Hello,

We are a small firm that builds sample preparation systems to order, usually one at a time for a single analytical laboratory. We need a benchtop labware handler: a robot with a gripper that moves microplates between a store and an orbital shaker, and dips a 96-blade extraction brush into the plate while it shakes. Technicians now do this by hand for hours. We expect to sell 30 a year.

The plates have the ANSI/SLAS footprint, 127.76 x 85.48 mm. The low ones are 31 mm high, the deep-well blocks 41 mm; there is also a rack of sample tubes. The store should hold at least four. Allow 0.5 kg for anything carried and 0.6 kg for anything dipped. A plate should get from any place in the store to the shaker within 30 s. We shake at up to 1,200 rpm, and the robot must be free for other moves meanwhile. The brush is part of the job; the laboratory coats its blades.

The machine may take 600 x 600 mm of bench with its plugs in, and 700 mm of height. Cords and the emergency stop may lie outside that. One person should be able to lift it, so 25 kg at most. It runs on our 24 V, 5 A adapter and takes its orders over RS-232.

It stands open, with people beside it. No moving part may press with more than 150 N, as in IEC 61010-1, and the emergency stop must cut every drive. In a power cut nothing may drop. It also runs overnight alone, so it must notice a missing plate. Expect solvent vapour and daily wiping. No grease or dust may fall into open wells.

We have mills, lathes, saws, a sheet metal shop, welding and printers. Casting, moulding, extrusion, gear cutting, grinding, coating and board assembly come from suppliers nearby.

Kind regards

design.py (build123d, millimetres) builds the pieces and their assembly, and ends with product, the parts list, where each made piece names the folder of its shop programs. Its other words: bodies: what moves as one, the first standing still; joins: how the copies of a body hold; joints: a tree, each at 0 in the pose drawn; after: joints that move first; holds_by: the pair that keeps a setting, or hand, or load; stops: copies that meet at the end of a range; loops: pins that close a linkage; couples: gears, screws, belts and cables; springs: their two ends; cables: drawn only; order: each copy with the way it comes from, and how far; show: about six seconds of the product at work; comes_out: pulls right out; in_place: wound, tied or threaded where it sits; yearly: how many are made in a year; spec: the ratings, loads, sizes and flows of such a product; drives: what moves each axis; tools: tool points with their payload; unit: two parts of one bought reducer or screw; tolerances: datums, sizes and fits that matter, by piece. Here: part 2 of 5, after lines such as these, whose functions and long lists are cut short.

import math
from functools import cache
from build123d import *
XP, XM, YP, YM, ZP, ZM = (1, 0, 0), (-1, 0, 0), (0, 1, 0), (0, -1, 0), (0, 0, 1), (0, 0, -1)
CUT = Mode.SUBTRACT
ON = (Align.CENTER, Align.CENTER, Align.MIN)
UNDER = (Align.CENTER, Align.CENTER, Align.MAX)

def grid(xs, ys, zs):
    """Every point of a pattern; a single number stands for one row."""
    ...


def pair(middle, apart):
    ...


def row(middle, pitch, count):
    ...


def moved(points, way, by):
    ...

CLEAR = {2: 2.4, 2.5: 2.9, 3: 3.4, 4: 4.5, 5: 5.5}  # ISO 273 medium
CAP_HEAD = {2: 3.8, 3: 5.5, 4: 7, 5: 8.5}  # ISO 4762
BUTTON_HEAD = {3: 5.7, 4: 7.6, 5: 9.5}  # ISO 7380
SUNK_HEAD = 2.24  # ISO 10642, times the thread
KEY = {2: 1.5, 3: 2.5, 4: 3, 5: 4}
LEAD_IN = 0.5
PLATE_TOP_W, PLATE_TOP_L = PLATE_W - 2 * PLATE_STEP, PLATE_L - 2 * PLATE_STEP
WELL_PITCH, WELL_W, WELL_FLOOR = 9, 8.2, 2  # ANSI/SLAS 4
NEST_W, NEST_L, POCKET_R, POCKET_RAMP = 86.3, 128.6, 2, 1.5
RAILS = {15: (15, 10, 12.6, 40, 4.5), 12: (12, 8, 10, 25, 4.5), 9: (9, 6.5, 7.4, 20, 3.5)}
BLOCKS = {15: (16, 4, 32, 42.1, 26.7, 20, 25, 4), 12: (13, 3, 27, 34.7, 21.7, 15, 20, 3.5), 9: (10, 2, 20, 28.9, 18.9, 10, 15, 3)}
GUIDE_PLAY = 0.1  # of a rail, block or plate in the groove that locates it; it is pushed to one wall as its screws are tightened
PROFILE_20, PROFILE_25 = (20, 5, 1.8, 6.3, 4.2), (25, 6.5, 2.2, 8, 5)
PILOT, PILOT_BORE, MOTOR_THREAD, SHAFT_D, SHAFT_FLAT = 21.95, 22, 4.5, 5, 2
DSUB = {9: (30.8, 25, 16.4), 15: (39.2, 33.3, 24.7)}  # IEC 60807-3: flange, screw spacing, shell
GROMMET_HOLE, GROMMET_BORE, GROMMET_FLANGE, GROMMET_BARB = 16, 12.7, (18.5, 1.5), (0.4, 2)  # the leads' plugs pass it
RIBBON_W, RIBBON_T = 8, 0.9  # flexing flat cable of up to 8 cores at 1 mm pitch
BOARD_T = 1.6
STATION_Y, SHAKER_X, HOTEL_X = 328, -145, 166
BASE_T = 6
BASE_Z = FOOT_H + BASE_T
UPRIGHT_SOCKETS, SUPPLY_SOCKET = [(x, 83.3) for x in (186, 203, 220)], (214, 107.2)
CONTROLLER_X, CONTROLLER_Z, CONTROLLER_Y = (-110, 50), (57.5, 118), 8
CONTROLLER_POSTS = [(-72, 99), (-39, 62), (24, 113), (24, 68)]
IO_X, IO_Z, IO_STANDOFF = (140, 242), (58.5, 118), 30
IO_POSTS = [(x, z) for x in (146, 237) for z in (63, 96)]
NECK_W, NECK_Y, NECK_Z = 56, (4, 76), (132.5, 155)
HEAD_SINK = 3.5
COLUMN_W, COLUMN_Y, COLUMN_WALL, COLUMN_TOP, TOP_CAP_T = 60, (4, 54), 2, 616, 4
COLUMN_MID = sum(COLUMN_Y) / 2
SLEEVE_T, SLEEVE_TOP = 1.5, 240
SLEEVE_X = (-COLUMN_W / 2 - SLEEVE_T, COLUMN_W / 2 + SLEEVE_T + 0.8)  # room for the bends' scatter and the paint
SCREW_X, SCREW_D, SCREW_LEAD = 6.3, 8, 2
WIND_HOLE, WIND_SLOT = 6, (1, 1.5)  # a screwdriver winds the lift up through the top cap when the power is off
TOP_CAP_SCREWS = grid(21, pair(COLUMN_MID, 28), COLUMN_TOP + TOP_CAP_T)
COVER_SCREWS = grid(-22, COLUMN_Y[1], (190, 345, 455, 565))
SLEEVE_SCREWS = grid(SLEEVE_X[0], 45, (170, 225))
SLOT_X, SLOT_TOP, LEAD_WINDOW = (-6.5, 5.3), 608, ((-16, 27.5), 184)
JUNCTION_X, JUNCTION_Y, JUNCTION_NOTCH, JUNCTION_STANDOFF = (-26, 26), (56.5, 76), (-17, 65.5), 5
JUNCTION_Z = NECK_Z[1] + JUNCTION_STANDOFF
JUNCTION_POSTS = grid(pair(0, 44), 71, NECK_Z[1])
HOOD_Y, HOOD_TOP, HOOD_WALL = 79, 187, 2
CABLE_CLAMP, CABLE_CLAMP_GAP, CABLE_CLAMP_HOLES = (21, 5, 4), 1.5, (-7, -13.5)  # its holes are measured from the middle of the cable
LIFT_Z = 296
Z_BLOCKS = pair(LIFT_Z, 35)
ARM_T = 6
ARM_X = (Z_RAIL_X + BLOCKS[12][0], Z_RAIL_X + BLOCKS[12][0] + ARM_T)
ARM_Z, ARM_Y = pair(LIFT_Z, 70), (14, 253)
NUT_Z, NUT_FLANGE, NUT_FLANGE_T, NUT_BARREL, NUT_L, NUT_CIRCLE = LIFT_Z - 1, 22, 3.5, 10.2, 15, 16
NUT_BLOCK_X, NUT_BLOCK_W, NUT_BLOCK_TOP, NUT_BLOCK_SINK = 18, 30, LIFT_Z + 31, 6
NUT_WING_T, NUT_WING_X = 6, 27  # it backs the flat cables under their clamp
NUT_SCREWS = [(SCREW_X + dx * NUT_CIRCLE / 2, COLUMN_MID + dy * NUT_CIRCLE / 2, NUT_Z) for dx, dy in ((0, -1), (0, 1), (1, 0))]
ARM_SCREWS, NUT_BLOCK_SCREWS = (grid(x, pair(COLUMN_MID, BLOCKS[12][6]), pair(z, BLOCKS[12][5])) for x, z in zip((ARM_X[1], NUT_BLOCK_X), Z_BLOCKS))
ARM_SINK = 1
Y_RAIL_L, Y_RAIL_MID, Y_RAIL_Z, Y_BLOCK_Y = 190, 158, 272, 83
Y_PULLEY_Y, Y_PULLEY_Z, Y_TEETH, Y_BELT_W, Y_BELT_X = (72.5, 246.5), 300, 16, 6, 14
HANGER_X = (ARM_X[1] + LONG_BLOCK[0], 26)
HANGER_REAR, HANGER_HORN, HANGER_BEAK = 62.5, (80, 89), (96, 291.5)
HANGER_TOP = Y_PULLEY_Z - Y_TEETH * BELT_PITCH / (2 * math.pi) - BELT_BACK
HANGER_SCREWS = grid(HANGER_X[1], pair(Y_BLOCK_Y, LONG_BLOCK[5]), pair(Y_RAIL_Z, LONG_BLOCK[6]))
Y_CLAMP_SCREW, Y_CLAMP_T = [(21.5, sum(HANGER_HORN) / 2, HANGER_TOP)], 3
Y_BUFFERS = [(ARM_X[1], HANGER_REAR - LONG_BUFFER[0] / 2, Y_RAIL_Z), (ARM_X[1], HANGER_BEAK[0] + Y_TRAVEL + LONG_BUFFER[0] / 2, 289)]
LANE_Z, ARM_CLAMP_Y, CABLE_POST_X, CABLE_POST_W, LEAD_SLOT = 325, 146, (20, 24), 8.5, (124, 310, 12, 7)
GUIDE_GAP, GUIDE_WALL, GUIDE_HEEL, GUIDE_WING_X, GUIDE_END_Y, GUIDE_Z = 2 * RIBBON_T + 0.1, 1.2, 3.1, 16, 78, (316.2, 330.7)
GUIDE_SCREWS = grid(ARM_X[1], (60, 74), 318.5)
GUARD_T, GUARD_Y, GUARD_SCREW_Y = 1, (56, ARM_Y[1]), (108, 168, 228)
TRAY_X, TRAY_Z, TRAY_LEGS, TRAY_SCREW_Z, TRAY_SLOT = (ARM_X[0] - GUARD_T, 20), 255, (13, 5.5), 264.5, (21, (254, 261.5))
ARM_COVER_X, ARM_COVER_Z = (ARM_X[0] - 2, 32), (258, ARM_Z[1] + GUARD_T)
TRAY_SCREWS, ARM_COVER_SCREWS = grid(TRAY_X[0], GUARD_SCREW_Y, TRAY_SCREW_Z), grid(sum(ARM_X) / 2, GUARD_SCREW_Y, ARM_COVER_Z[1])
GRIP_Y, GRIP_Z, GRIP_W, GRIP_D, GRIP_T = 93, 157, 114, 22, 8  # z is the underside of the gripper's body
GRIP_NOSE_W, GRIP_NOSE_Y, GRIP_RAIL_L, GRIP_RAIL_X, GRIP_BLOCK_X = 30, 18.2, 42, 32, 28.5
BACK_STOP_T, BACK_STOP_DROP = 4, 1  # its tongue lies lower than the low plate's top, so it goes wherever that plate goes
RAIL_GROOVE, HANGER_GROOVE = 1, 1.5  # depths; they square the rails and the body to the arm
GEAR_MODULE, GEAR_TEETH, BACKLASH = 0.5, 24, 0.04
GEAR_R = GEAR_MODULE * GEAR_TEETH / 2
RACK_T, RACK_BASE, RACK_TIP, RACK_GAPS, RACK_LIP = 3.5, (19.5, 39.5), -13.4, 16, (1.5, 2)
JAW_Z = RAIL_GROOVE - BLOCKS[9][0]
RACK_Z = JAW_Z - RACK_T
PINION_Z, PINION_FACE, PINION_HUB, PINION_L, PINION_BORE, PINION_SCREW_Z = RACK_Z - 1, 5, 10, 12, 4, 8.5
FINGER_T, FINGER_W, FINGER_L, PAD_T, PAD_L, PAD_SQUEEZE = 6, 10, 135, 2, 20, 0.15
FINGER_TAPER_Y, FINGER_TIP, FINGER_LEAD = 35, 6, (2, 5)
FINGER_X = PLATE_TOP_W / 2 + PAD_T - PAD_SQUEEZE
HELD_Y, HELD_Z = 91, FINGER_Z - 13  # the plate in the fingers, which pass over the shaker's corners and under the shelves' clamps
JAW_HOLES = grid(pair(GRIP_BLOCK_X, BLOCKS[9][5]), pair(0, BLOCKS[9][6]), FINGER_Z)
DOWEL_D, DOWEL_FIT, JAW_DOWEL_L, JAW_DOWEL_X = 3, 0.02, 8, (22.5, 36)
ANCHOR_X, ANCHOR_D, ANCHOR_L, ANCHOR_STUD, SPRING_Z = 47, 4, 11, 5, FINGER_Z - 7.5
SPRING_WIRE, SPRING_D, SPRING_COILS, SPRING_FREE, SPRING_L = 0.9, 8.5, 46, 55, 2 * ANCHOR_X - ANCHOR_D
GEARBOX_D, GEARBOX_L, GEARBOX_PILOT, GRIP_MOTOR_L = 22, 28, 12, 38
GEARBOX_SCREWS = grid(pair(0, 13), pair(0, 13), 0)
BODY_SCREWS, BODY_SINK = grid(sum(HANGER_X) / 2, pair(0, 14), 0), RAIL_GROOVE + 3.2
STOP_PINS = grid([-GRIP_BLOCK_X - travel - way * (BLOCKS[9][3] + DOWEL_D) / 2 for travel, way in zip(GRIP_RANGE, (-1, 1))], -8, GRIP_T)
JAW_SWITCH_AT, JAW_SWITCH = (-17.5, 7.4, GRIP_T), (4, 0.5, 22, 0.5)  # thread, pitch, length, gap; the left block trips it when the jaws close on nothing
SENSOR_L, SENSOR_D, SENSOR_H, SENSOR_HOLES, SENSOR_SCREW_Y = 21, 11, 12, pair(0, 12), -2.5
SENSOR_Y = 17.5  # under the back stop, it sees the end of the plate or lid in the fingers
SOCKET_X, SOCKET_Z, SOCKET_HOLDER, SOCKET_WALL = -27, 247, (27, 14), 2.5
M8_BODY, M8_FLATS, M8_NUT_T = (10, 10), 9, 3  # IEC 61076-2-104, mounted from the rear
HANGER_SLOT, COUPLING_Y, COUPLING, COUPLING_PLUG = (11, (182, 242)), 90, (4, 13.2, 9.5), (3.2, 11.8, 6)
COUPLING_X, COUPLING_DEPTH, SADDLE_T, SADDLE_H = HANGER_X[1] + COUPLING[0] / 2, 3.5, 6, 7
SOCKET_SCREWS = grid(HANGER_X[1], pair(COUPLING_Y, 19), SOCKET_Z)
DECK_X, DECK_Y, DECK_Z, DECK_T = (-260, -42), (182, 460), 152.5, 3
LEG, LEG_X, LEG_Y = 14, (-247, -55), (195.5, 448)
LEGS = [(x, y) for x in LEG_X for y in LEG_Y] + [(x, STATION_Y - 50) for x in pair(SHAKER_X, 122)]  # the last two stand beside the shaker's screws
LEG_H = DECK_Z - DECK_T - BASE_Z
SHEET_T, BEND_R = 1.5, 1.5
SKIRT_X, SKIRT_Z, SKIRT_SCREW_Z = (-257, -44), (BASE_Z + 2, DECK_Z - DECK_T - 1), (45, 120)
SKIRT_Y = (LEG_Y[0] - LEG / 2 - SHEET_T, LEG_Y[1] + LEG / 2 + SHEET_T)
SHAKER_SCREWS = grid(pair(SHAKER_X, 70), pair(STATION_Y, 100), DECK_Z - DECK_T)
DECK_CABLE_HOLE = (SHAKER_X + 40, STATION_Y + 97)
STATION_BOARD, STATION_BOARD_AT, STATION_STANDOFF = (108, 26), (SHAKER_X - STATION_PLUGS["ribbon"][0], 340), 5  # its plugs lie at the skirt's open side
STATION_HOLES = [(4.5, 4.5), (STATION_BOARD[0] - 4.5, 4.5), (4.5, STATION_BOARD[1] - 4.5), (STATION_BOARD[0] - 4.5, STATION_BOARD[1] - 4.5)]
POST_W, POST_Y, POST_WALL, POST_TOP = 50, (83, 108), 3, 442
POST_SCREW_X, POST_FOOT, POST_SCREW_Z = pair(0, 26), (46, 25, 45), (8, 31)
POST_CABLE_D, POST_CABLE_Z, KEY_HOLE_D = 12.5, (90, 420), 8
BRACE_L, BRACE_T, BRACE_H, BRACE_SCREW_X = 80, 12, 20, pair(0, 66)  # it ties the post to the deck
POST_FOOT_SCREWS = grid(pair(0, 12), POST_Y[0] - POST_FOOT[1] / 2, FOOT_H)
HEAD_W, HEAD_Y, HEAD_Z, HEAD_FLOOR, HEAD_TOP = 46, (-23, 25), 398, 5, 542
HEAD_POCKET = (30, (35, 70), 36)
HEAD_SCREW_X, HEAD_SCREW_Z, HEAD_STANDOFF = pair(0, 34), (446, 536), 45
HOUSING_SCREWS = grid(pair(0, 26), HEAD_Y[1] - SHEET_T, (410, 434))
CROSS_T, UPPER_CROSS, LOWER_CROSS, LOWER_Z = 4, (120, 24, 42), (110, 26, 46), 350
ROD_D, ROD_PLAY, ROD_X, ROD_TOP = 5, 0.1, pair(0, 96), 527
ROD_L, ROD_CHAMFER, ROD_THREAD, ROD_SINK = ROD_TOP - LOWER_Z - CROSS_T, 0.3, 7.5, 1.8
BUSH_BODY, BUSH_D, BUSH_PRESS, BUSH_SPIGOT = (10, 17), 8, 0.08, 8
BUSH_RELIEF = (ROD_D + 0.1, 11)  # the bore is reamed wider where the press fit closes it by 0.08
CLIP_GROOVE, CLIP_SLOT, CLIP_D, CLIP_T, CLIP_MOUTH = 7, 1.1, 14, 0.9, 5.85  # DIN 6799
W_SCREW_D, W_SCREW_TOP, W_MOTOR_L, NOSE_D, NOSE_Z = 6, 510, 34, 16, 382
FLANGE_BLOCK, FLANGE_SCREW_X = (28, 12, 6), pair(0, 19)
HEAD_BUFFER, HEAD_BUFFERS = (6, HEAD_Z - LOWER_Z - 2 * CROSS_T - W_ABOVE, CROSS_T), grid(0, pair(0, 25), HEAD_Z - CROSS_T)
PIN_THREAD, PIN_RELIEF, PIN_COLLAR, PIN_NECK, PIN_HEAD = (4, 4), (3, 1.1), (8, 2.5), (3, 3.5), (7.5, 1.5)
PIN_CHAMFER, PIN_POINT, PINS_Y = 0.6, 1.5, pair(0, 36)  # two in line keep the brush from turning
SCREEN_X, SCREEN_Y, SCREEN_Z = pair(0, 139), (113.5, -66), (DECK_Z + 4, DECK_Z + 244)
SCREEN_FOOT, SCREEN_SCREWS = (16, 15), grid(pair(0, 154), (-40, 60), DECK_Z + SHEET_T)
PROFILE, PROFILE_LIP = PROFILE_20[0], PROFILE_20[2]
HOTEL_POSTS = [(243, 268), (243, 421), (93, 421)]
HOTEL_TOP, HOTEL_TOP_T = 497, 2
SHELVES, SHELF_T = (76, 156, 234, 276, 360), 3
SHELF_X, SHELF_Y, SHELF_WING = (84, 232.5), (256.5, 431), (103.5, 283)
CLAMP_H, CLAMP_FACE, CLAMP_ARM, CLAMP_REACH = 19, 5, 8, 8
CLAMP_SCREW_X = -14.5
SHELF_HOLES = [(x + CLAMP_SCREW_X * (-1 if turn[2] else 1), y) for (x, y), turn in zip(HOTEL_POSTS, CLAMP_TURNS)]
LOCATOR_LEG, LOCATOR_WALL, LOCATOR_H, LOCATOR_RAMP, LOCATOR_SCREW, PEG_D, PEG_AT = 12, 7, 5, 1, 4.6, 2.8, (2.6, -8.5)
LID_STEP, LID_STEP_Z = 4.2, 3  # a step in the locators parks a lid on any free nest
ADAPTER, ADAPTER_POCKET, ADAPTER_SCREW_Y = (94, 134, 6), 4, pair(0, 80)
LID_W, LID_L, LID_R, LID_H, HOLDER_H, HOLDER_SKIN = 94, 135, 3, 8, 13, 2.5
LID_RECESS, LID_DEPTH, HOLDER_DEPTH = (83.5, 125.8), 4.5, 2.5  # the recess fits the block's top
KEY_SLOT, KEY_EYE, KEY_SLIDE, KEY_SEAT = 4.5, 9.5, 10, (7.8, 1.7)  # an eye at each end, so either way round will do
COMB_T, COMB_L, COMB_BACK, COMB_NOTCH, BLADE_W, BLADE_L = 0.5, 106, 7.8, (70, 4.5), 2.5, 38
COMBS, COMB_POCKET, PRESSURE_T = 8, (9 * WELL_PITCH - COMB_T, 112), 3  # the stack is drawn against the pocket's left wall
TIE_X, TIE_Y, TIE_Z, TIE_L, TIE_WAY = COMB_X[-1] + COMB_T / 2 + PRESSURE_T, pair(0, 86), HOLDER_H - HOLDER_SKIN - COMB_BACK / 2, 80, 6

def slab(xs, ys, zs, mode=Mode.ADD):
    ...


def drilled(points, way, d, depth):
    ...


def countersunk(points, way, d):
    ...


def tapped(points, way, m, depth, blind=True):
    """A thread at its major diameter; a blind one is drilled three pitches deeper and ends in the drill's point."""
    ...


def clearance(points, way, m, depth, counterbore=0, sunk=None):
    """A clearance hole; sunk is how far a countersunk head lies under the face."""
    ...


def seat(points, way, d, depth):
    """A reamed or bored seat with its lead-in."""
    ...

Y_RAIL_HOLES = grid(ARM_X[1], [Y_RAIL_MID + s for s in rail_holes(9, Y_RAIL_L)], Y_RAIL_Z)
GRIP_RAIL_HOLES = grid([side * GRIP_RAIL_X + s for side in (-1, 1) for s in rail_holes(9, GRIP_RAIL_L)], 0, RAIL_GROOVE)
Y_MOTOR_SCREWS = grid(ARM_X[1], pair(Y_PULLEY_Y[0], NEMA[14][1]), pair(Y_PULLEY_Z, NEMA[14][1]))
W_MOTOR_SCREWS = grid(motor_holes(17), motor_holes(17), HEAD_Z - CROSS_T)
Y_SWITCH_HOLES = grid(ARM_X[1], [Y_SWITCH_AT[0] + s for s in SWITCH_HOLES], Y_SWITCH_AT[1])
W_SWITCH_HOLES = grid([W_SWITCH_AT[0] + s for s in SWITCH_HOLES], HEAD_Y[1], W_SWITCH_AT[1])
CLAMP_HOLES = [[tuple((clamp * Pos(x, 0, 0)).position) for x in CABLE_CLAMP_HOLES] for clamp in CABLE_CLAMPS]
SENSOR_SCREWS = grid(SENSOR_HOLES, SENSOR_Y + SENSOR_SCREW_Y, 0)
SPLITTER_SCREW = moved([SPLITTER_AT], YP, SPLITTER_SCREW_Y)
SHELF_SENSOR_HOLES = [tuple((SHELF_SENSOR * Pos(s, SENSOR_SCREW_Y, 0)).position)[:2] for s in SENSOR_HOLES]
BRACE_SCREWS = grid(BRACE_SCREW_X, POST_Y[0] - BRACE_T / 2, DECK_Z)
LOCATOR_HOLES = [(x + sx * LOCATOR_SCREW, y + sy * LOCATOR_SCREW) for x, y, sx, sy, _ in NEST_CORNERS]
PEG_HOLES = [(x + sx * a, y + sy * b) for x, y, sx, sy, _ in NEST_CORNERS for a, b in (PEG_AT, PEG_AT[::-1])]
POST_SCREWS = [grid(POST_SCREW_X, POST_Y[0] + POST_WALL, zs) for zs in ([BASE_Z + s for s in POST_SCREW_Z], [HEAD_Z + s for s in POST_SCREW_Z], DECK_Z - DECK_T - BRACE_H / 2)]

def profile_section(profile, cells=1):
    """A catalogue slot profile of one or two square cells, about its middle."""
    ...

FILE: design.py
def make_column_cover():
    depth, front = COLUMN_Y[1] - COLUMN_Y[0], Plane.XZ.offset(-COLUMN_Y[1])
    with BuildPart() as cover:
        with BuildSketch(Plane.XY.offset(NECK_Z[1])):
            with Locations((0, COLUMN_MID)):
                RectangleRounded(COLUMN_W, depth, COLUMN_WALL)
                Rectangle(COLUMN_W - 2 * COLUMN_WALL, depth - 2 * COLUMN_WALL, mode=CUT)
        extrude(amount=COLUMN_TOP - NECK_Z[1])
        with BuildSketch(front):  # the arm's slot, widened at the foot for the leads
            with Locations((sum(SLOT_X) / 2, (SLOT_TOP + NECK_Z[0]) / 2)):
                RectangleRounded(SLOT_X[1] - SLOT_X[0], SLOT_TOP - NECK_Z[0], 4.5)
            with Locations((sum(LEAD_WINDOW[0]) / 2, (LEAD_WINDOW[1] + NECK_Z[0]) / 2)):
                RectangleRounded(LEAD_WINDOW[0][1] - LEAD_WINDOW[0][0], LEAD_WINDOW[1] - NECK_Z[0], 4.5)
        extrude(amount=COLUMN_WALL, mode=CUT)
        clearance(COVER_SCREWS, YM, 3, COLUMN_WALL, sunk=0)
        clearance(moved(SLEEVE_SCREWS, XP, SLEEVE_T), XP, 3, COLUMN_WALL)
    return cover.part


def make_top_cap():
    with BuildPart() as cap:
        with BuildSketch(Plane.XY.offset(COLUMN_TOP)):
            with Locations((0, COLUMN_MID)):
                RectangleRounded(COLUMN_W, COLUMN_Y[1] - COLUMN_Y[0], COLUMN_WALL)
        extrude(amount=TOP_CAP_T)
        clearance(TOP_CAP_SCREWS, ZM, 3, TOP_CAP_T, sunk=0)
        drilled([(SCREW_X, COLUMN_MID, COLUMN_TOP)], ZP, WIND_HOLE, TOP_CAP_T)
    return cap.part


def channel(plane, across, along, length, thick):
    """Sheet bent to a U: its back lies at along[0] and its legs end at along[1], in the plane's y."""
    width, depth, way = across[1] - across[0], abs(along[1] - along[0]), math.copysign(1, along[1] - along[0])
    with BuildSketch() as section:
        with Locations((sum(across) / 2, along[1])):
            RectangleRounded(width, 2 * depth, BEND_R + thick)
            RectangleRounded(width - 2 * thick, 2 * (depth - thick), BEND_R, mode=CUT)
        with Locations((sum(across) / 2, along[1] + way * depth)):
            Rectangle(2 * width, 2 * depth, mode=CUT)
    extrude(plane * section.sketch, amount=length, dir=plane.z_dir)


def make_foot_sleeve():
    with BuildPart() as sleeve:
        channel(Plane.XY.offset(NECK_Z[1]), SLEEVE_X, (COLUMN_Y[0] - SLEEVE_T, COLUMN_Y[1]), SLEEVE_TOP - NECK_Z[1], SLEEVE_T)
        clearance(SLEEVE_SCREWS, XP, 3, SLEEVE_T)
    return sleeve.part


def make_junction_hood():
    rear, low, board = COLUMN_Y[1] + 0.4, NECK_Z[1] + 0.5, JUNCTION_Z + BOARD_T
    with BuildPart() as hood:
        slab(pair(0, COLUMN_W), (rear, HOOD_Y), (low, HOOD_TOP))
        fillet(hood.edges().filter_by(Axis.Z).group_by(Axis.Y)[-1], HOOD_WALL)
        slab(pair(0, COLUMN_W - 2 * HOOD_WALL), (rear, HOOD_Y - HOOD_WALL), (low, HOOD_TOP - HOOD_WALL), mode=CUT)
        with Locations(*[(x, y, board) for x, y, _ in JUNCTION_POSTS]):
            Cylinder(3.3, HOOD_TOP - board, align=ON)  # pillars that hold the board down
        clearance([(x, y, HOOD_TOP) for x, y, _ in JUNCTION_POSTS], ZM, 3, HOOD_TOP - board)
    return hood.part


# ---- Lift, reach and gripper
def make_reach_arm():
    with BuildPart() as arm:
        with BuildSketch(Plane.YZ.offset(ARM_X[0])):
            with Locations((sum(ARM_Y) / 2, LIFT_Z)):
                RectangleRounded(ARM_Y[1] - ARM_Y[0], ARM_Z[1] - ARM_Z[0], 3)
            with Locations((COLUMN_MID, NUT_Z - NUT_FLANGE_T / 2)):
                RectangleRounded(NUT_FLANGE, 6, 1, mode=CUT)  # window for the nut's flange
            with Locations((Y_PULLEY_Y[1], Y_PULLEY_Z)):
                SlotOverall(6.4, CLEAR[3], mode=CUT)  # the idler shifts to tension the belt
            with Locations(LEAD_SLOT[:2]):
                SlotOverall(*LEAD_SLOT[2:], mode=CUT)  # way for the motor's plug
        extrude(amount=ARM_T)
        clearance(ARM_SCREWS, XM, 3, ARM_T, sunk=ARM_SINK)
        clearance([(ARM_X[1], y, z) for _, y, z in NUT_BLOCK_SCREWS] + Y_MOTOR_SCREWS, XM, 3, ARM_T)
        seat([(ARM_X[0], Y_PULLEY_Y[0], Y_PULLEY_Z)], XP, PILOT_BORE, ARM_T)  # NEMA 14 pilot
        tapped(Y_RAIL_HOLES + Y_SWITCH_HOLES + Y_BUFFERS + [(ARM_X[1], y, z) for _, y, z in TRAY_SCREWS], XM, 3, ARM_T, blind=False)
        tapped(CLAMP_HOLES[2] + GUIDE_SCREWS, XM, 2, ARM_T, blind=False)
        tapped(moved(ARM_COVER_SCREWS, ZM, GUARD_T), ZM, 3, 6.5)
    return arm.part


def make_cable_guide():
    x, y, (low, high) = ARM_X[1] + GUIDE_GAP, COLUMN_MID + NUT_BLOCK_W / 2 + GUIDE_GAP, pair(LANE_Z, RIBBON_W + 0.6)
    with BuildPart() as guide:
        with BuildSketch(Plane.XY.offset(low)) as section:
            Polygon((x, y), (GUIDE_WING_X, y), (GUIDE_WING_X, y + GUIDE_WALL), (x + GUIDE_WALL, y + GUIDE_WALL), (x + GUIDE_WALL, GUIDE_END_Y), (x, GUIDE_END_Y), align=None)
            fillet(section.vertices().sort_by_distance((x + GUIDE_WALL, y + GUIDE_WALL))[0], GUIDE_HEEL - GUIDE_WALL)
            fillet(section.vertices().sort_by_distance((x, y))[0], GUIDE_HEEL)
        extrude(amount=GUIDE_Z[1] - low)
        for zs in ((GUIDE_Z[0], low), (high, GUIDE_Z[1])):  # its foot and its lip lie on the arm
            slab((ARM_X[1], x + GUIDE_WALL), (y + GUIDE_HEEL, GUIDE_END_Y), zs)
        clearance(GUIDE_SCREWS, XP, 2, GUIDE_GAP + GUIDE_WALL)
    return guide.part


def make_drip_tray():
    back, lip = TRAY_LEGS
    with BuildPart() as tray:
        channel(Plane.XZ.offset(-GUARD_Y[1]), TRAY_X, (TRAY_Z, TRAY_Z + back), GUARD_Y[1] - GUARD_Y[0], GUARD_T)
        slab((ARM_X[1], TRAY_X[1]), GUARD_Y, (TRAY_Z + lip, TRAY_Z + back), mode=CUT)
        clearance(TRAY_SCREWS, XP, 3, GUARD_T)
    return tray.part


def make_arm_cover():
    (x0, x1), (z0, z1) = ARM_COVER_X, ARM_COVER_Z
    with BuildPart() as cover:
        with BuildSketch(Plane.XZ.offset(-GUARD_Y[1])) as section:
            Polygon((x1, z0), (x1, z1), (x0, z1), (x0, z1 - GUARD_T), (x1 - GUARD_T, z1 - GUARD_T), (x1 - GUARD_T, z0), align=None)
            fillet(section.vertices().group_by(Axis.X)[-1].sort_by(Axis.Y)[-1], BEND_R + GUARD_T)
            fillet(section.vertices().filter_by(lambda v: abs(v.X - x1 + GUARD_T) < 0.01).sort_by(Axis.Y)[-1], BEND_R)
        extrude(amount=GUARD_Y[1] - GUARD_Y[0])
        clearance(ARM_COVER_SCREWS, ZM, 3, GUARD_T)
    return cover.part


def make_nut_block():
    y0, y1 = pair(COLUMN_MID, NUT_BLOCK_W)
    with BuildPart() as block:
        slab((ARM_X[1], NUT_BLOCK_X), (y0, y1), (NUT_Z, NUT_BLOCK_TOP))
        with BuildSketch(Plane.XY.offset(NUT_Z)):  # a groove that takes the nut's barrel and lets the screw pass
            with Locations((ARM_X[1], COLUMN_MID)):
                SlotCenterPoint((0, 0), (SCREW_X - ARM_X[1], 0), NUT_BARREL + 0.2)
        extrude(amount=NUT_BLOCK_TOP - NUT_Z, mode=CUT)
        slab((NUT_BLOCK_X, NUT_WING_X), (y1 - NUT_WING_T, y1), pair(Z_BLOCKS[1], CABLE_CLAMP[1] + 2))
        fillet(block.edges().filter_by(Axis.Z).sort_by_distance((NUT_BLOCK_X, y1 - NUT_WING_T, Z_BLOCKS[1]))[0], 4.2)
        clearance(NUT_BLOCK_SCREWS, XM, 3, NUT_BLOCK_X - ARM_X[1], counterbore=NUT_BLOCK_SINK)
        tapped(NUT_SCREWS, ZP, 3, 5.3)
        tapped(CLAMP_HOLES[1], YM, 2, 5)
    return block.part


def make_hanger():
    (y0, y1), low, shoulder, thick = pair(GRIP_Y, GRIP_D), GRIP_Z + GRIP_T - HANGER_GROOVE, Y_RAIL_Z + 12, HANGER_X[1] - HANGER_X[0]
    post, top, toe, corner = HANGER_REAR + CABLE_POST_W, LANE_Z + RIBBON_W / 2, LANE_Z - RIBBON_W / 2, 3.5
    with BuildPart() as hanger:
        with BuildSketch(Plane.YZ.offset(HANGER_X[0])) as outline:
            Polygon((y0, low), (y1, low), (y1, shoulder), (HANGER_BEAK[0], shoulder), HANGER_BEAK, (HANGER_HORN[1], HANGER_TOP), (HANGER_HORN[0], HANGER_TOP), (HANGER_HORN[0], shoulder),
                    (post, shoulder), (post, top), (HANGER_REAR, top), (HANGER_REAR, TRAY_SLOT[1][0]), (y0, SOCKET_Z - 12), align=None)
            fillet(outline.vertices().filter_by(lambda v: low < v.Y < shoulder + 1), corner)
            with Locations((GRIP_Y, sum(HANGER_SLOT[1]) / 2)):
                SlotOverall(HANGER_SLOT[1][1] - HANGER_SLOT[1][0], HANGER_SLOT[0], rotation=90, mode=CUT)  # the coupling passes it on edge
        extrude(amount=thick)
        slab((HANGER_X[0], CABLE_POST_X[0]), (HANGER_REAR, post + corner), (shoulder, top), mode=CUT)  # the cable's post stands beside belt and pulley, out of the home switch's range
        slab((CABLE_POST_X[1], HANGER_X[1]), (HANGER_REAR, post), (shoulder + corner, toe), mode=CUT)
        slab((CABLE_POST_X[1] + RIBBON_T, HANGER_X[1]), (HANGER_REAR, post), (toe, top), mode=CUT)  # a land, as only one cable lies under this clamp
        slab((HANGER_X[0], TRAY_SLOT[0]), (HANGER_REAR, y1), TRAY_SLOT[1], mode=CUT)  # the drip tray runs through
        clearance(HANGER_SCREWS, XM, 3, thick, counterbore=HEAD_SINK)
        clearance(SOCKET_SCREWS, XM, 3, thick)
        tapped(Y_CLAMP_SCREW, ZM, 3, 7)
        tapped(CLAMP_HOLES[3], XM, 2, CABLE_POST_X[1] - CABLE_POST_X[0], blind=False)
        tapped([(x, GRIP_Y + y, low) for x, y, _ in BODY_SCREWS], ZP, 3, 8.5)
    return hanger.part


def make_socket_holder():
    width, high = SOCKET_HOLDER
    with BuildPart() as holder:
        slab((SOCKET_X, HANGER_X[0]), pair(COUPLING_Y, width), pair(SOCKET_Z, high))
        fillet(holder.edges().filter_by(Axis.X), 3)
        # a channel, open underneath, keys the socket's flats and lets its wires out
        slab((SOCKET_X + SOCKET_WALL, HANGER_X[0]), pair(COUPLING_Y, M8_FLATS + 0.4), (SOCKET_Z - high / 2, SOCKET_Z + M8_BODY[0] / 2 + 0.3), mode=CUT)
        drilled([(SOCKET_X, COUPLING_Y, SOCKET_Z)], XP, 8.3, SOCKET_WALL)
        drilled([(HANGER_X[0], y, z) for _, y, z in SOCKET_SCREWS], XM, 2.3, 13)
    return holder.part


def make_coupling_saddle():  # it straps the coupling to the hanger
    with BuildPart() as saddle:
        with BuildSketch(Plane.YZ.offset(HANGER_X[1])):
            with Locations((COUPLING_Y, SOCKET_Z)):
                RectangleRounded(SOCKET_HOLDER[0], SADDLE_H, 2)
        extrude(amount=SADDLE_T)
        slab(pair(COUPLING_X, COUPLING[0]), pair(COUPLING_Y, COUPLING[1] + 0.3), pair(SOCKET_Z, SADDLE_H), mode=CUT)
        clearance(SOCKET_SCREWS, XP, 3, SADDLE_T)
    return saddle.part


def make_gripper_body():
    groove = RAILS[9][0] + GUIDE_PLAY
    with BuildPart() as body:
        with BuildSketch() as outline:
            Rectangle(GRIP_W, GRIP_D)
            Rectangle(GRIP_NOSE_W, GRIP_NOSE_Y, align=(Align.CENTER, Align.MIN))  # the nose ends before the shelves' edges
            fillet(outline.vertices(), 3.5)
        extrude(amount=GRIP_T)
        slab((HANGER_X[0], HANGER_X[1] + GUIDE_PLAY), pair(0, 2 * GRIP_NOSE_Y), (GRIP_T - HANGER_GROOVE, GRIP_T), mode=CUT)
        with BuildSketch():
            with Locations(*[(side * (GRIP_RAIL_X + GRIP_RAIL_L / 2), 0) for side in (-1, 1)]):
                RectangleRounded(2 * (GRIP_RAIL_L + 3.5), groove, 3.4)
        extrude(amount=RAIL_GROOVE, mode=CUT)
        seat([(0, 0, GRIP_T)], ZM, GEARBOX_PILOT, GRIP_T)
        clearance(GEARBOX_SCREWS, ZP, 2, GRIP_T)
        clearance(BODY_SCREWS, ZP, 3, GRIP_T, counterbore=BODY_SINK)
        tapped(GRIP_RAIL_HOLES + SENSOR_SCREWS + moved(SPLITTER_SCREW, ZM, GRIP_T), ZP, 3, GRIP_T, blind=False)
        drilled([JAW_SWITCH_AT], ZM, JAW_SWITCH[0], GRIP_T)  # M4 x 0.5
        drilled(STOP_PINS, ZM, DOWEL_D - DOWEL_FIT, GRIP_T)
    return body.part


def make_back_stop():  # the plate's end lies against it
    rear, tip = SENSOR_Y - SENSOR_D / 2, HELD_Y - PLATE_TOP_L / 2
    with BuildPart() as stop:
        with BuildSketch():
            with Locations((0, (rear + tip) / 2)):
                RectangleRounded(GRIP_NOSE_W, tip - rear, 2)
        extrude(amount=-BACK_STOP_T)
        slab(pair(0, GRIP_NOSE_W), (GRIP_NOSE_Y, tip), (-BACK_STOP_DROP, 0), mode=CUT)
        clearance(SENSOR_SCREWS, ZM, 3, BACK_STOP_T)
    return stop.part


def make_rack():
    step, slope = math.pi * GEAR_MODULE, math.tan(math.radians(20))
    root, tip = GEAR_R + 1.25 * GEAR_MODULE, GEAR_R - GEAR_MODULE
    half = lambda y: step / 4 + BACKLASH / 2 + (GEAR_R - y) * slope
    inner = (BLOCKS[9][2] + GUIDE_PLAY) / 2
    side = inner + RACK_LIP[0]
    with BuildPart() as rack:
        with BuildSketch(Plane.XY.offset(RACK_Z)) as outline:
            Polygon((RACK_TIP, tip), (RACK_BASE[0], tip), (RACK_BASE[0], -side), (RACK_BASE[1], -side), (RACK_BASE[1], side), (RACK_TIP, side), align=None)
            fillet(outline.vertices().filter_by(lambda v: v.X > RACK_TIP), 3.5)
            with Locations(*[(x, 0) for x in row(0, step, RACK_GAPS)]):
                Polygon((-half(tip - 1), tip - 1), (half(tip - 1), tip - 1), (half(root), root), (-half(root), root), align=None, mode=CUT)
        extrude(amount=RACK_T)
        for sign in (-1, 1):  # two lips square it to the rail's block and set the mesh
            slab((RACK_BASE[0] + 3.5, RACK_BASE[1] - 3.5), (sign * inner, sign * side), (JAW_Z, JAW_Z + RACK_LIP[1]))
        clearance(moved(JAW_HOLES, ZP, FINGER_T), ZP, 3, RACK_T)
        drilled(grid(JAW_DOWEL_X, 0, RACK_Z), ZP, DOWEL_D + DOWEL_FIT, RACK_T)
    return rack.part


def make_pinion():
    base, root, tip = GEAR_R * math.cos(math.radians(20)), GEAR_R - 1.25 * GEAR_MODULE, GEAR_R + GEAR_MODULE
    involute = lambda r: math.tan(a := math.acos(min(base / r, 1))) - a
    half = lambda r: (math.pi * GEAR_MODULE / 2 - BACKLASH) / (2 * GEAR_R) + involute(GEAR_R) - involute(r)
    flank = lambda side: [(r * math.cos(half(r)), side * r * math.sin(half(r))) for r in (base, (base + GEAR_R) / 2, GEAR_R, (GEAR_R + tip) / 2, tip)]
    foot = lambda side: ((root - 0.3) * math.cos(half(base)), side * (root - 0.3) * math.sin(half(base)))
    with BuildSketch() as tooth:
        with BuildLine():
            Spline(*flank(-1))
            Line(flank(-1)[-1], flank(1)[-1])
            Spline(*flank(1))
            Polyline(flank(1)[0], foot(1), foot(-1), flank(-1)[0])
        make_face()
    with BuildPart() as pinion:
        with BuildSketch():
            Circle(root)
            with PolarLocations(0, GEAR_TEETH, start_angle=180 / GEAR_TEETH):
                add(tooth.sketch)
        extrude(amount=PINION_FACE)
        Cylinder(PINION_HUB / 2, PINION_L, align=ON)
        seat([(0, 0, PINION_L)], ZM, PINION_BORE, PINION_L)
        tapped([(0, PINION_HUB / 2, PINION_SCREW_Z)], YM, 3, PINION_HUB / 2, blind=False)
    return pinion.part


def make_finger():
    with BuildPart() as finger:
        with BuildSketch() as outline:
            Polygon((RACK_BASE[0], -GRIP_D / 2), (FINGER_X + FINGER_W, -GRIP_D / 2), (FINGER_X + FINGER_W, FINGER_TAPER_Y), (FINGER_X + FINGER_TIP, FINGER_L),
                    (FINGER_X + FINGER_LEAD[0], FINGER_L), (FINGER_X, FINGER_L - FINGER_LEAD[1]), (FINGER_X, GRIP_D / 2), (RACK_BASE[0], GRIP_D / 2), align=None)
            fillet(outline.vertices().filter_by(lambda v: v.Y < FINGER_TAPER_Y), 2.5)
            fillet(outline.vertices().group_by(Axis.Y)[-1], 1.5)
        extrude(amount=FINGER_T / 2, both=True)
        clearance([(x, y, FINGER_T / 2) for x, y, _ in JAW_HOLES], ZM, 3, FINGER_T)
        drilled(grid(JAW_DOWEL_X, 0, FINGER_T / 2), ZM, DOWEL_D - DOWEL_FIT, FINGER_T)
        tapped([(ANCHOR_X, 0, FINGER_T / 2)], ZM, 3, FINGER_T, blind=False)
    return finger.part


def make_pad():
    with BuildPart() as pad:
        with BuildSketch(Plane.YZ):
            RectangleRounded(PAD_L, FINGER_T, 1)
        extrude(amount=PAD_T / 2, both=True)
    return pad.part


def make_grip_spring():  # a tension spring with a hook at each end
    with BuildPart() as spring:
        Cylinder(SPRING_D / 2, SPRING_L, align=ON)
        Cylinder(SPRING_D / 2 - SPRING_WIRE, SPRING_L, align=ON, mode=CUT)
    return spring.part


# ---- Platform and head
def make_deck():
    with BuildPart() as deck:
        with BuildSketch(Plane.XY.offset(DECK_Z)):
            with Locations((sum(DECK_X) / 2, sum(DECK_Y) / 2)):
                RectangleRounded(DECK_X[1] - DECK_X[0], DECK_Y[1] - DECK_Y[0], 2)
            with Locations((SHAKER_X, STATION_Y + sum(POST_Y) / 2)):
                RectangleRounded(POST_W + 1.5, POST_Y[1] - POST_Y[0] + 1.5, POST_WALL, mode=CUT)
            with Locations(DECK_CABLE_HOLE):
                Circle(GROMMET_HOLE / 2, mode=CUT)
        extrude(amount=-DECK_T)
        clearance([(x, y, DECK_Z) for x, y in LEGS], ZM, 3, DECK_T, sunk=0)
        clearance([(SHAKER_X + x, STATION_Y + y, z) for x, y, z in BRACE_SCREWS], ZM, 4, DECK_T, sunk=0)
        drilled(SHAKER_SCREWS, ZP, CLEAR[5], DECK_T)  # the shaker shifts 0.75 each way, to centre it under the head
        tapped([(SHAKER_X + x, STATION_Y + y, DECK_Z) for x, y, _ in SCREEN_SCREWS], ZM, 3, DECK_T, blind=False)
    return deck.part


def make_leg():
    with BuildPart() as leg:
        Box(LEG, LEG, LEG_H, align=ON)
        tapped([(0, 0, 0)], ZP, 4, 10)
        tapped([(0, 0, LEG_H)], ZM, 3, 9)
        tapped(grid(0, -LEG / 2, [z - BASE_Z for z in SKIRT_SCREW_Z]), YP, 4, LEG, blind=False)
    return leg.part


def make_skirt():
    with BuildPart() as skirt:
        channel(Plane(origin=(0, 0, SKIRT_Z[0]), x_dir=YP, z_dir=ZP), SKIRT_Y, (-SKIRT_X[0], -SKIRT_X[1]), SKIRT_Z[1] - SKIRT_Z[0], SHEET_T)
        clearance(grid(LEG_X, SKIRT_Y[0], SKIRT_SCREW_Z), YP, 4, SHEET_T)
        clearance(grid(LEG_X, SKIRT_Y[1], SKIRT_SCREW_Z), YM, 4, SHEET_T)
    return skirt.part

def make_head_post():
    depth = POST_Y[1] - POST_Y[0]
    with BuildPart() as post:
        with BuildSketch(Plane.XY.offset(BASE_Z)):
            with Locations((0, sum(POST_Y) / 2)):
                RectangleRounded(POST_W, depth, POST_WALL)
                Rectangle(POST_W - 2 * POST_WALL, depth - 2 * POST_WALL, mode=CUT)
        extrude(amount=POST_TOP - BASE_Z)
        clearance(sum(POST_SCREWS, []), YM, 4, POST_WALL)
        drilled([(x, POST_Y[1], z) for x, _, z in sum(POST_SCREWS, [])], YM, KEY_HOLE_D, POST_WALL)  # screws and key pass the far wall
        drilled(grid(0, POST_Y[0], POST_CABLE_Z), YP, GROMMET_HOLE, POST_WALL)
    return post.part


def make_post_foot():
    with BuildPart() as foot:
        slab(pair(0, POST_FOOT[0]), (POST_Y[0] - POST_FOOT[1], POST_Y[0]), (BASE_Z, BASE_Z + POST_FOOT[2]))
        tapped([(x, POST_Y[0], z) for x, _, z in POST_SCREWS[0]], YM, 4, 11.5)
        tapped(moved(POST_FOOT_SCREWS, ZP, BASE_T), ZP, 5, 12)
    return foot.part


def make_post_brace():
    top = DECK_Z - DECK_T
    with BuildPart() as brace:
        slab(pair(0, BRACE_L), (POST_Y[0] - BRACE_T, POST_Y[0]), (top - BRACE_H, top))
        tapped([(x, POST_Y[0], z) for x, _, z in POST_SCREWS[2]], YM, 4, BRACE_T, blind=False)
        tapped(moved(BRACE_SCREWS, ZM, DECK_T), ZM, 4, 11)
    return brace.part


def make_head_arm():
    width, ys, deep = HEAD_POCKET
    with BuildPart() as arm:
        slab(pair(0, HEAD_W), (HEAD_Y[0], POST_Y[0]), (HEAD_Z, HEAD_Z + HEAD_FLOOR))
        slab(pair(0, HEAD_W), (HEAD_Y[1], POST_Y[0]), (HEAD_Z, POST_TOP))
        with BuildSketch(Plane.XY.offset(HEAD_Z)):
            with Locations((0, sum(ys) / 2)):
                RectangleRounded(width, ys[1] - ys[0], 8)
        extrude(amount=deep, mode=CUT)
        seat([(0, 0, HEAD_Z + HEAD_FLOOR)], ZM, PILOT_BORE, HEAD_FLOOR)  # NEMA 17 pilot
        clearance(moved(W_MOTOR_SCREWS, ZP, CROSS_T), ZP, 3, HEAD_FLOOR)
        tapped([(x, POST_Y[0], z) for x, _, z in POST_SCREWS[1]], YM, 4, 11)
        tapped(moved(HOUSING_SCREWS, YP, SHEET_T), YP, 3, 6)
        drilled([(0, POST_Y[0], POST_CABLE_Z[1])], YM, POST_CABLE_D, POST_Y[0] - HEAD_Y[1])
        countersunk([(0, POST_Y[0], POST_CABLE_Z[1])], YM, GROMMET_FLANGE[0] + 2 * GROMMET_FLANGE[1] + 1)  # room for the flange of the post's grommet
    return arm.part


def make_head_housing():
    low = HEAD_Z + HEAD_FLOOR
    with BuildPart() as housing:
        channel(Plane.XY.offset(low), pair(0, HEAD_W), (HEAD_Y[1], HEAD_Y[0] + SHEET_T + 0.3), HEAD_TOP - SHEET_T - BEND_R - low, SHEET_T)
        clearance(grid(HEAD_SCREW_X, HEAD_Y[1], HEAD_SCREW_Z) + moved(HOUSING_SCREWS, YP, SHEET_T) + W_SWITCH_HOLES, YM, 3, SHEET_T)
        drilled([(0, HEAD_Y[1], POST_CABLE_Z[1])], YM, POST_CABLE_D + 2, SHEET_T)
    return housing.part


def make_head_cover():
    with BuildPart() as cover:
        with BuildSketch(Plane.YZ) as section:
            low, (y0, y1) = HEAD_Z + HEAD_FLOOR + 0.5, HEAD_Y
            Polygon((y0, low), (y0 + SHEET_T, low), (y0 + SHEET_T, HEAD_TOP - SHEET_T), (y1, HEAD_TOP - SHEET_T), (y1, HEAD_TOP), (y0, HEAD_TOP), align=None)
            fillet(section.vertices().group_by(Axis.X)[0].sort_by(Axis.Y)[-1], BEND_R + SHEET_T)
            fillet(section.vertices().filter_by(lambda v: abs(v.X - y0 - SHEET_T) < 0.01).sort_by(Axis.Y)[-1], BEND_R)
        extrude(amount=HEAD_W / 2, both=True)
        clearance(grid(HEAD_SCREW_X, HEAD_Y[0], HEAD_SCREW_Z), YP, 3, SHEET_T)
    return cover.part


def make_brush_screen():  # the side toward the beam stays open for the held plate
    (length, out), inner = SCREEN_FOOT, SCREEN_X[1] - SHEET_T
    with BuildPart() as screen:
        channel(Plane.XY.offset(SCREEN_Z[0]), SCREEN_X, SCREEN_Y, SCREEN_Z[1] - SCREEN_Z[0], SHEET_T)
        fillet(screen.edges().filter_by(Axis.X).group_by(Axis.Y)[0], 6)
        for x, y, _ in SCREEN_SCREWS:  # four feet, bent outward
            side = math.copysign(1, x)
            channel(Plane.XZ.offset(-y - length / 2), sorted((side * inner, side * (inner + out + 4))), (DECK_Z, SCREEN_Z[0] + 2), length, SHEET_T)
            slab((side * (inner + out), side * (inner + out + 5)), pair(y, length + 2), (DECK_Z - 1, SCREEN_Z[0] + 3), mode=CUT)
        clearance(SCREEN_SCREWS, ZM, 3, SHEET_T)
    return screen.part


def make_upper_cross_plate():
    length, width, middle = UPPER_CROSS
    with BuildPart() as plate:
        with BuildSketch(Plane.XY.offset(HEAD_Z)) as outline:
            Rectangle(length, width)
            Rectangle(middle, middle)
            fillet(outline.vertices(), 3)
            Circle(NOSE_D / 2 + 1, mode=CUT)
        extrude(amount=-CROSS_T)
        seat(grid(ROD_X, 0, HEAD_Z), ZM, BUSH_D, CROSS_T)
        clearance(W_MOTOR_SCREWS, ZP, 3, CROSS_T)
        tapped(HEAD_BUFFERS, ZP, 3, CROSS_T, blind=False)
    return plate.part


def make_lower_cross_plate():
    length, width, middle = LOWER_CROSS
    with BuildPart() as plate:
        with BuildSketch(Plane.XY.offset(LOWER_Z)) as outline:
            Rectangle(length, width)
            Rectangle(width, middle)
            fillet(outline.vertices(), 3)
        extrude(amount=CROSS_T)
        clearance(grid(ROD_X, 0, LOWER_Z), ZP, 3, CROSS_T)
        drilled(grid(ROD_X, 0, LOWER_Z), ZP, 6.5, ROD_SINK)  # the rods shift to their bushes before they are tightened
        tapped(grid(FLANGE_SCREW_X, 0, LOWER_Z), ZP, 3, CROSS_T, blind=False)
        tapped(grid(0, PINS_Y, LOWER_Z), ZP, PIN_THREAD[0], CROSS_T, blind=False)
    return plate.part


def make_screw_flange():
    length, width, high = FLANGE_BLOCK
    with BuildPart() as flange:
        with BuildSketch():
            RectangleRounded(length, width, 3)
        extrude(amount=high)
        clearance(grid(FLANGE_SCREW_X, 0, high), ZM, 3, high)
        tapped([(0, 0, high)], ZM, 4, high, blind=False)
        tapped([(0, -width / 2, high / 2)], YP, 3, width / 2, blind=False)
    return flange.part


def make_guide_rod():
    with BuildPart() as rod:
        Cylinder((ROD_D - ROD_PLAY) / 2, ROD_L, align=ON)
        chamfer(rod.edges().filter_by(GeomType.CIRCLE), ROD_CHAMFER)
        tapped([(0, 0, 0)], ZP, 3, ROD_THREAD)
        tapped([(0, 0, ROD_L)], ZM, 3, ROD_THREAD)
    return rod.part


def make_guide_bush():
    """Its shoulder, on z = 0, takes the blow of the rod's stop washer; a clip under the cross plate keeps it in."""
    with BuildPart() as bush:
        Cylinder((BUSH_D + BUSH_PRESS) / 2, BUSH_SPIGOT, align=UNDER)
        chamfer(bush.edges().group_by(Axis.Z)[0], LEAD_IN)
        Cylinder(BUSH_BODY[0] / 2, BUSH_BODY[1], align=ON)
        with BuildSketch(Plane.XY.offset(-CROSS_T)):
            Circle(BUSH_D)
            Circle(CLIP_GROOVE / 2, mode=CUT)
        extrude(amount=-CLIP_SLOT, mode=CUT)
        drilled([(0, 0, -BUSH_SPIGOT)], ZP, ROD_D, BUSH_SPIGOT + BUSH_BODY[1])
        seat([(0, 0, -BUSH_SPIGOT)], ZP, *BUSH_RELIEF)
    return bush.part


def make_pick_up_pin():
    """A pointed mushroom that a keyhole of the brush slides onto; when it lifts, its head sinks into the keyhole's seat. Fitted with thread lock."""
    neck, head = -PIN_COLLAR[1], -PIN_COLLAR[1] - PIN_NECK[1]
    r = PIN_HEAD[0] / 2
    with BuildPart() as pin:
        with Locations((0, 0, PIN_THREAD[1])):
            Cylinder(PIN_THREAD[0] / 2, PIN_THREAD[1] - PIN_RELIEF[1], align=UNDER)
        chamfer(pin.edges().group_by(Axis.Z)[-1], LEAD_IN)
        Cylinder(PIN_RELIEF[0] / 2, PIN_RELIEF[1], align=ON)
        with BuildSketch():
            RegularPolygon(PIN_COLLAR[0] / 2, 6, major_radius=False)
        extrude(amount=-PIN_COLLAR[1])
        with BuildSketch(Plane.XZ):
            Polygon((0, neck), (0, head - PIN_HEAD[1] - PIN_POINT), (r - PIN_POINT, head - PIN_HEAD[1] - PIN_POINT), (r, head - PIN_HEAD[1]), (r, head - PIN_CHAMFER), (r - PIN_CHAMFER, head),
                    (PIN_NECK[0] / 2, head), (PIN_NECK[0] / 2, neck), align=None)
        revolve(axis=Axis.Z)
    return pin.part


# ---- Hotel and tools
def make_hotel_post():  # 20 x 20 profile with four slots of 5, for M4 slot nuts
    length = HOTEL_TOP - BASE_Z
    with BuildPart() as post:
        with BuildSketch():
            Polygon(*profile_section(PROFILE_20), align=None)
            Circle(PROFILE_20[4] / 2, mode=CUT)
        extrude(amount=length)
        tapped([(0, 0, 0)], ZP, 5, 13, blind=False)
        tapped([(0, 0, length)], ZM, 5, 13, blind=False)
    return post.part


def make_hotel_top():
    xs, ys = zip(*HOTEL_POSTS)
    with BuildPart() as top:
        with BuildSketch(Plane.XY.offset(HOTEL_TOP)):
            with Locations(((min(xs) + max(xs)) / 2, (min(ys) + max(ys)) / 2)):
                RectangleRounded(max(xs) - min(xs) + PROFILE, max(ys) - min(ys) + PROFILE, 1.5)
        extrude(amount=HOTEL_TOP_T)
        clearance([(x, y, HOTEL_TOP) for x, y in HOTEL_POSTS], ZP, 5, HOTEL_TOP_T)
    return top.part


def make_shelf():
    (x0, x1), (y0, y1), (wing_x, wing_y), notch = SHELF_X, SHELF_Y, SHELF_WING, HOTEL_POSTS[2][1] - PROFILE / 2 - 1
    with BuildPart() as shelf:
        with BuildSketch() as outline:
            Polygon((wing_x, y0), (x1, y0), (x1, y1), (wing_x, y1), (wing_x, notch), (x0, notch), (x0, wing_y), (wing_x, wing_y), align=None)
            fillet(outline.vertices(), 1.5)
        extrude(amount=-SHELF_T)
        clearance([(x, y, 0) for x, y in SHELF_HOLES], ZM, 3, SHELF_T)
        drilled([(x, y, 0) for x, y in LOCATOR_HOLES], ZM, CLEAR[2], SHELF_T)
        drilled([(x, y, 0) for x, y in PEG_HOLES], ZM, PEG_D + 0.4, SHELF_T)
        tapped(grid(HOTEL_X, [STATION_Y + y for y in ADAPTER_SCREW_Y], 0) + [(x, y, 0) for x, y in SHELF_SENSOR_HOLES], ZM, 3, SHELF_T, blind=False)
    return shelf.part


def make_shelf_clamp():
    h = PROFILE / 2
    with BuildPart() as clamp:
        with BuildSketch() as outline:
            Polygon((-h - CLAMP_ARM, -h - CLAMP_FACE), (h, -h - CLAMP_FACE), (h, -h), (-h, -h), (-h, CLAMP_REACH), (-h - CLAMP_ARM, CLAMP_REACH), align=None)
            fillet(outline.vertices().filter_by(lambda v: abs(v.X + h) + abs(v.Y + h) > 0.01), 1)
            with Locations((-h + 2, -h + 2)):
                Circle(3.5, mode=CUT)  # relief for the post's corner
        extrude(amount=CLAMP_H / 2, both=True)
        for side, way in ((1, ZM), (-1, ZP)):  # it is used either way up
            tapped([(CLAMP_SCREW_X, 0, side * CLAMP_H / 2)], way, 3, 6.5)
        clearance([(0, -h - CLAMP_FACE, 0)], YP, 4, CLAMP_FACE)
    return clamp.part


def make_locator():
    """One corner of a nest; the origin is the nest's corner."""
    with BuildPart() as locator:
        slab((-LOCATOR_LEG, LOCATOR_WALL), (-LOCATOR_LEG, LOCATOR_WALL), (0, LOCATOR_H))
        with BuildSketch(Plane.XY.offset(LID_STEP_Z)):
            with Locations((LID_STEP, LID_STEP)):
                RectangleRounded(LID_W, LID_W, LID_R, align=(Align.MAX, Align.MAX))
        extrude(amount=LOCATOR_H, mode=CUT)
        slab((-LOCATOR_LEG, 0), (-LOCATOR_LEG, 0), (0, LID_STEP_Z), mode=CUT)
        chamfer(locator.edges().filter_by(lambda e: abs(e.center().Z - LID_STEP_Z) < 0.01 and max(e.center().X, e.center().Y) < 0.01), LOCATOR_RAMP)
        with Locations(PEG_AT, PEG_AT[::-1]):
            Cylinder(PEG_D / 2, SHELF_T - 0.5, align=UNDER)
        drilled([(LOCATOR_SCREW, LOCATOR_SCREW, 0)], ZP, 1.7, LOCATOR_H)
    return locator.part


def ramped_pocket(part, z, size, depth, ramp):
    """A pocket that opens at height z and goes up by depth (down, if negative), with a lead-in round its mouth."""
    with BuildSketch() as room:
        RectangleRounded(*size, POCKET_R)
    extrude(Plane.XY.offset(z) * room.sketch, amount=depth, dir=ZP, mode=CUT)
    if ramp:
        mouth = part.faces().filter_by(Plane.XY).filter_by_position(Axis.Z, z, z)[0]
        chamfer(mouth.inner_wires()[0].edges(), ramp)


def make_rack_adapter(ramp=POCKET_RAMP):  # ANSI/SLAS 1 footprint
    floor = ADAPTER[2] - ADAPTER_POCKET
    with BuildPart() as adapter:
        with BuildSketch():
            RectangleRounded(*ADAPTER[:2], 3)
        extrude(amount=ADAPTER[2])
        ramped_pocket(adapter, ADAPTER[2], (NEST_W, NEST_L), -ADAPTER_POCKET, ramp)
        clearance(grid(0, ADAPTER_SCREW_Y, floor), ZM, 3, floor, sunk=0.05)
    return adapter.part


def cover_of_block(part, high, depth, ramp):
    """What lid and brush holder share: their outline, and the recess for the block's top."""
    with BuildSketch() as outline:
        RectangleRounded(LID_W, LID_L, LID_R)
    extrude(outline.sketch, amount=high)
    ramped_pocket(part, 0, LID_RECESS, depth, ramp)


def make_lid(ramp=POCKET_RAMP):  # the gripper takes it off before a block goes to the shaker
    with BuildPart() as lid:
        cover_of_block(lid, LID_H, LID_DEPTH, ramp)
    return lid.part


def make_brush_holder(ramp=POCKET_RAMP):
    wall = (LID_W - COMB_POCKET[0]) / 2
    with BuildPart() as holder:
        cover_of_block(holder, HOLDER_H, HOLDER_DEPTH, ramp)
        with BuildSketch():
            RectangleRounded(*COMB_POCKET, POCKET_R)
        extrude(amount=HOLDER_H - HOLDER_SKIN, mode=CUT)
        with BuildSketch():  # two keyholes, with seats for the pins' heads
            with Locations(*[(0, y) for y in PINS_Y]):
                SlotCenterToCenter(2 * KEY_SLIDE, KEY_SLOT, rotation=90)
                with Locations((0, -KEY_SLIDE), (0, KEY_SLIDE)):
                    Circle(KEY_EYE / 2)
        extrude(amount=HOLDER_H, mode=CUT)
        drilled(grid(0, PINS_Y, HOLDER_H - HOLDER_SKIN), ZP, *KEY_SEAT)
        drilled(grid(LID_W / 2, TIE_Y, TIE_Z), XM, TIE_WAY, wall)  # the ties' heads pass this wall and bear on the pressure plate
        tapped(grid(-LID_W / 2, TIE_Y, TIE_Z), XP, 3, wall, blind=False)
    return holder.part


def comb_back():
    """The outline that combs, spacers and pressure plate share, as (y, z)."""
    top = HOLDER_H - HOLDER_SKIN
    with BuildSketch() as back:
        with Locations((0, top - COMB_BACK / 2)):
            Rectangle(COMB_L, COMB_BACK)
        with Locations((0, top + 2)):
            RectangleRounded(COMB_NOTCH[0], 2 * (COMB_NOTCH[1] + 2), 3.5, mode=CUT)  # room for the pick-up pins' heads
        with Locations(*[(y, TIE_Z) for y in TIE_Y]):
            Circle(1.6, mode=CUT)
    return back.sketch


def make_comb():  # twelve blades
    # A laboratory coats their lowest 20 mm with sorbent afterwards; the coat is neither drawn nor made here
    low = HOLDER_H - HOLDER_SKIN - COMB_BACK
    with BuildPart() as comb:
        with BuildSketch(Plane.YZ):
            add(comb_back())
            with Locations(*[(y, low - BLADE_L / 2) for y in row(0, WELL_PITCH, 12)]):
                Rectangle(BLADE_W, BLADE_L)
        extrude(amount=COMB_T / 2, both=True)
    return comb.part


def make_comb_spacer():
    with BuildPart() as spacer:
        extrude(Plane.YZ * comb_back(), amount=(WELL_PITCH - COMB_T) / 2, both=True)
    return spacer.part


def make_pressure_plate():
    with BuildPart() as plate:
        extrude(Plane.YZ * comb_back(), amount=PRESSURE_T / 2, both=True)
    return plate.part


# ---- Circuit boards, bare, about the first corner of the outline, with the parts on top
def bare_board(outline, holes):
    with BuildPart() as board:
        with BuildSketch() as face:
            Polygon(*outline, align=None)
            fillet(face.vertices(), 1)
            with Locations(*holes):
                Circle(1.6, mode=CUT)
        extrude(amount=BOARD_T)
    return board.part


def corners(width, height):
    return [(0, 0), (width, 0), (width, height), (0, height)]


CONTROLLER_OUTLINE = corners(CONTROLLER_X[1] - CONTROLLER_X[0], CONTROLLER_Z[1] - CONTROLLER_Z[0])
CONTROLLER_HOLES = [(CONTROLLER_X[1] - x, z - CONTROLLER_Z[0]) for x, z in CONTROLLER_POSTS]
IO_OUTLINE = corners(IO_X[1] - IO_X[0], IO_Z[1] - IO_Z[0])
IO_HOLES = [(x - IO_X[0], z - IO_Z[0]) for x, z in IO_POSTS]
SOCKET_HOLES = [(x, h) for x, z in UPRIGHT_SOCKETS for h in pair(z, DSUB[9][1])] + [(x, SUPPLY_SOCKET[1]) for x in pair(SUPPLY_SOCKET[0], DSUB[9][1])]
JUNCTION_OUTLINE = [(x - JUNCTION_X[0], y - JUNCTION_Y[0]) for x, y in ((JUNCTION_NOTCH[0], JUNCTION_Y[0]), (JUNCTION_X[1], JUNCTION_Y[0]), (JUNCTION_X[1], JUNCTION_Y[1]),
                                                                         (JUNCTION_X[0], JUNCTION_Y[1]), (JUNCTION_X[0], JUNCTION_NOTCH[1]), JUNCTION_NOTCH)]
JUNCTION_HOLES = [(x - JUNCTION_X[0], y - JUNCTION_Y[0]) for x, y, _ in JUNCTION_POSTS]


def make_controller_board():
    return bare_board(CONTROLLER_OUTLINE, CONTROLLER_HOLES)


def make_connector_board():
    return bare_board(IO_OUTLINE, IO_HOLES + [(x - IO_X[0], z - IO_Z[0]) for x, z in SOCKET_HOLES])


def make_junction_board():
    return bare_board(JUNCTION_OUTLINE, JUNCTION_HOLES)


def make_station_board():
    return bare_board(corners(*STATION_BOARD), STATION_HOLES)


# ---- Bought parts
@cache
def make_screw(standard, m, length):
    """A socket screw; the origin is the face that bears on the work (the top of a countersunk head)."""
    with BuildPart() as screw:
        Cylinder(m / 2, length, align=UNDER)
        chamfer(screw.edges().group_by(Axis.Z)[0], 0.12 * m)
        if standard == "ISO4762":
            top, key = m, KEY[m]
            Cylinder(CAP_HEAD[m] / 2, top, align=ON)
            chamfer(screw.edges().group_by(Axis.Z)[-1], 0.08 * m)
        elif standard == "ISO10642":
            top, key = 0, 0.65 * m
            Cone(0, SUNK_HEAD * m / 2, SUNK_HEAD * m / 2, align=UNDER)
        elif standard == "ISO4026":
            top, key = 0, 0.5 * m
        else:
            r = BUTTON_HEAD.get(m, 1.9 * m) / 2
            top, key = (0.83 if standard == "TAPPING" else 0.55) * m, 0.6 * m
            with BuildSketch(Plane.XZ):
                with BuildLine():
                    Polyline((0.42 * m, top), (0, top), (0, 0), (r, 0), (r, 0.15 * top))
                    RadiusArc((r, 0.15 * top), (0.42 * m, top), -1.3 * m)
                make_face()
            revolve(axis=Axis.Z)
        with BuildSketch(Plane.XY.offset(top)):
            RegularPolygon(key / 2, 6, major_radius=False)
        extrude(amount=-0.4 * m, mode=CUT)
    return screw.part


@cache
def make_sleeve(outer, bore, length):
    """A washer, spacer or bearing ring."""
    with BuildPart() as sleeve:
        Cylinder(outer / 2, length, align=ON)
        Cylinder(bore / 2, length, align=ON, mode=CUT)
    return sleeve.part


@cache
def make_hexagon(length, stud=0):
    """An M3 nut or standoff, 5.5 across flats; with a stud it is male and female."""
    with BuildPart() as hexagon:
        with BuildSketch():
            RegularPolygon(2.75, 6, major_radius=False)
        extrude(amount=length)
        drilled([(0, 0, length)], ZM, 3, min(length - 0.8, 8) if stud else length)
        if stud:
            Cylinder(1.5, stud, align=UNDER)
    return hexagon.part


@cache
def make_grommet(panel):
    """A nylon snap bushing; the panel's face lies on z = 0."""
    r, (flange, lip), (barb, nose) = GROMMET_HOLE / 2, GROMMET_FLANGE, GROMMET_BARB
    with BuildPart() as grommet:
        Cylinder(flange / 2, lip, align=ON)
        Cylinder(r - 0.05, panel, align=UNDER)
        with Locations((0, 0, -panel)):
            Cone(r - barb, r + barb, nose, align=UNDER)
        seat([(0, 0, lip)], ZM, GROMMET_BORE, lip + panel + nose)
        with PolarLocations(r, 4):
            Box(r, 2, panel + nose, align=UNDER, mode=CUT)  # slits between the four catches
    return grommet.part


def make_e_clip():
    with BuildPart() as clip:
        with BuildSketch():
            Circle(CLIP_D / 2)
            Circle(CLIP_GROOVE / 2, mode=CUT)
            Rectangle(CLIP_D, CLIP_MOUTH, align=(Align.MIN, Align.CENTER), mode=CUT)
        extrude(amount=CLIP_T)
    return clip.part


def make_lock_nut():
    with BuildPart() as nut:
        add(make_hexagon(2.4))
        with Locations((0, 0, 2.4)):
            Cone(2.6, 2.2, 1.6, align=ON)
        drilled([(0, 0, 0)], ZP, 3, 4)
    return nut.part
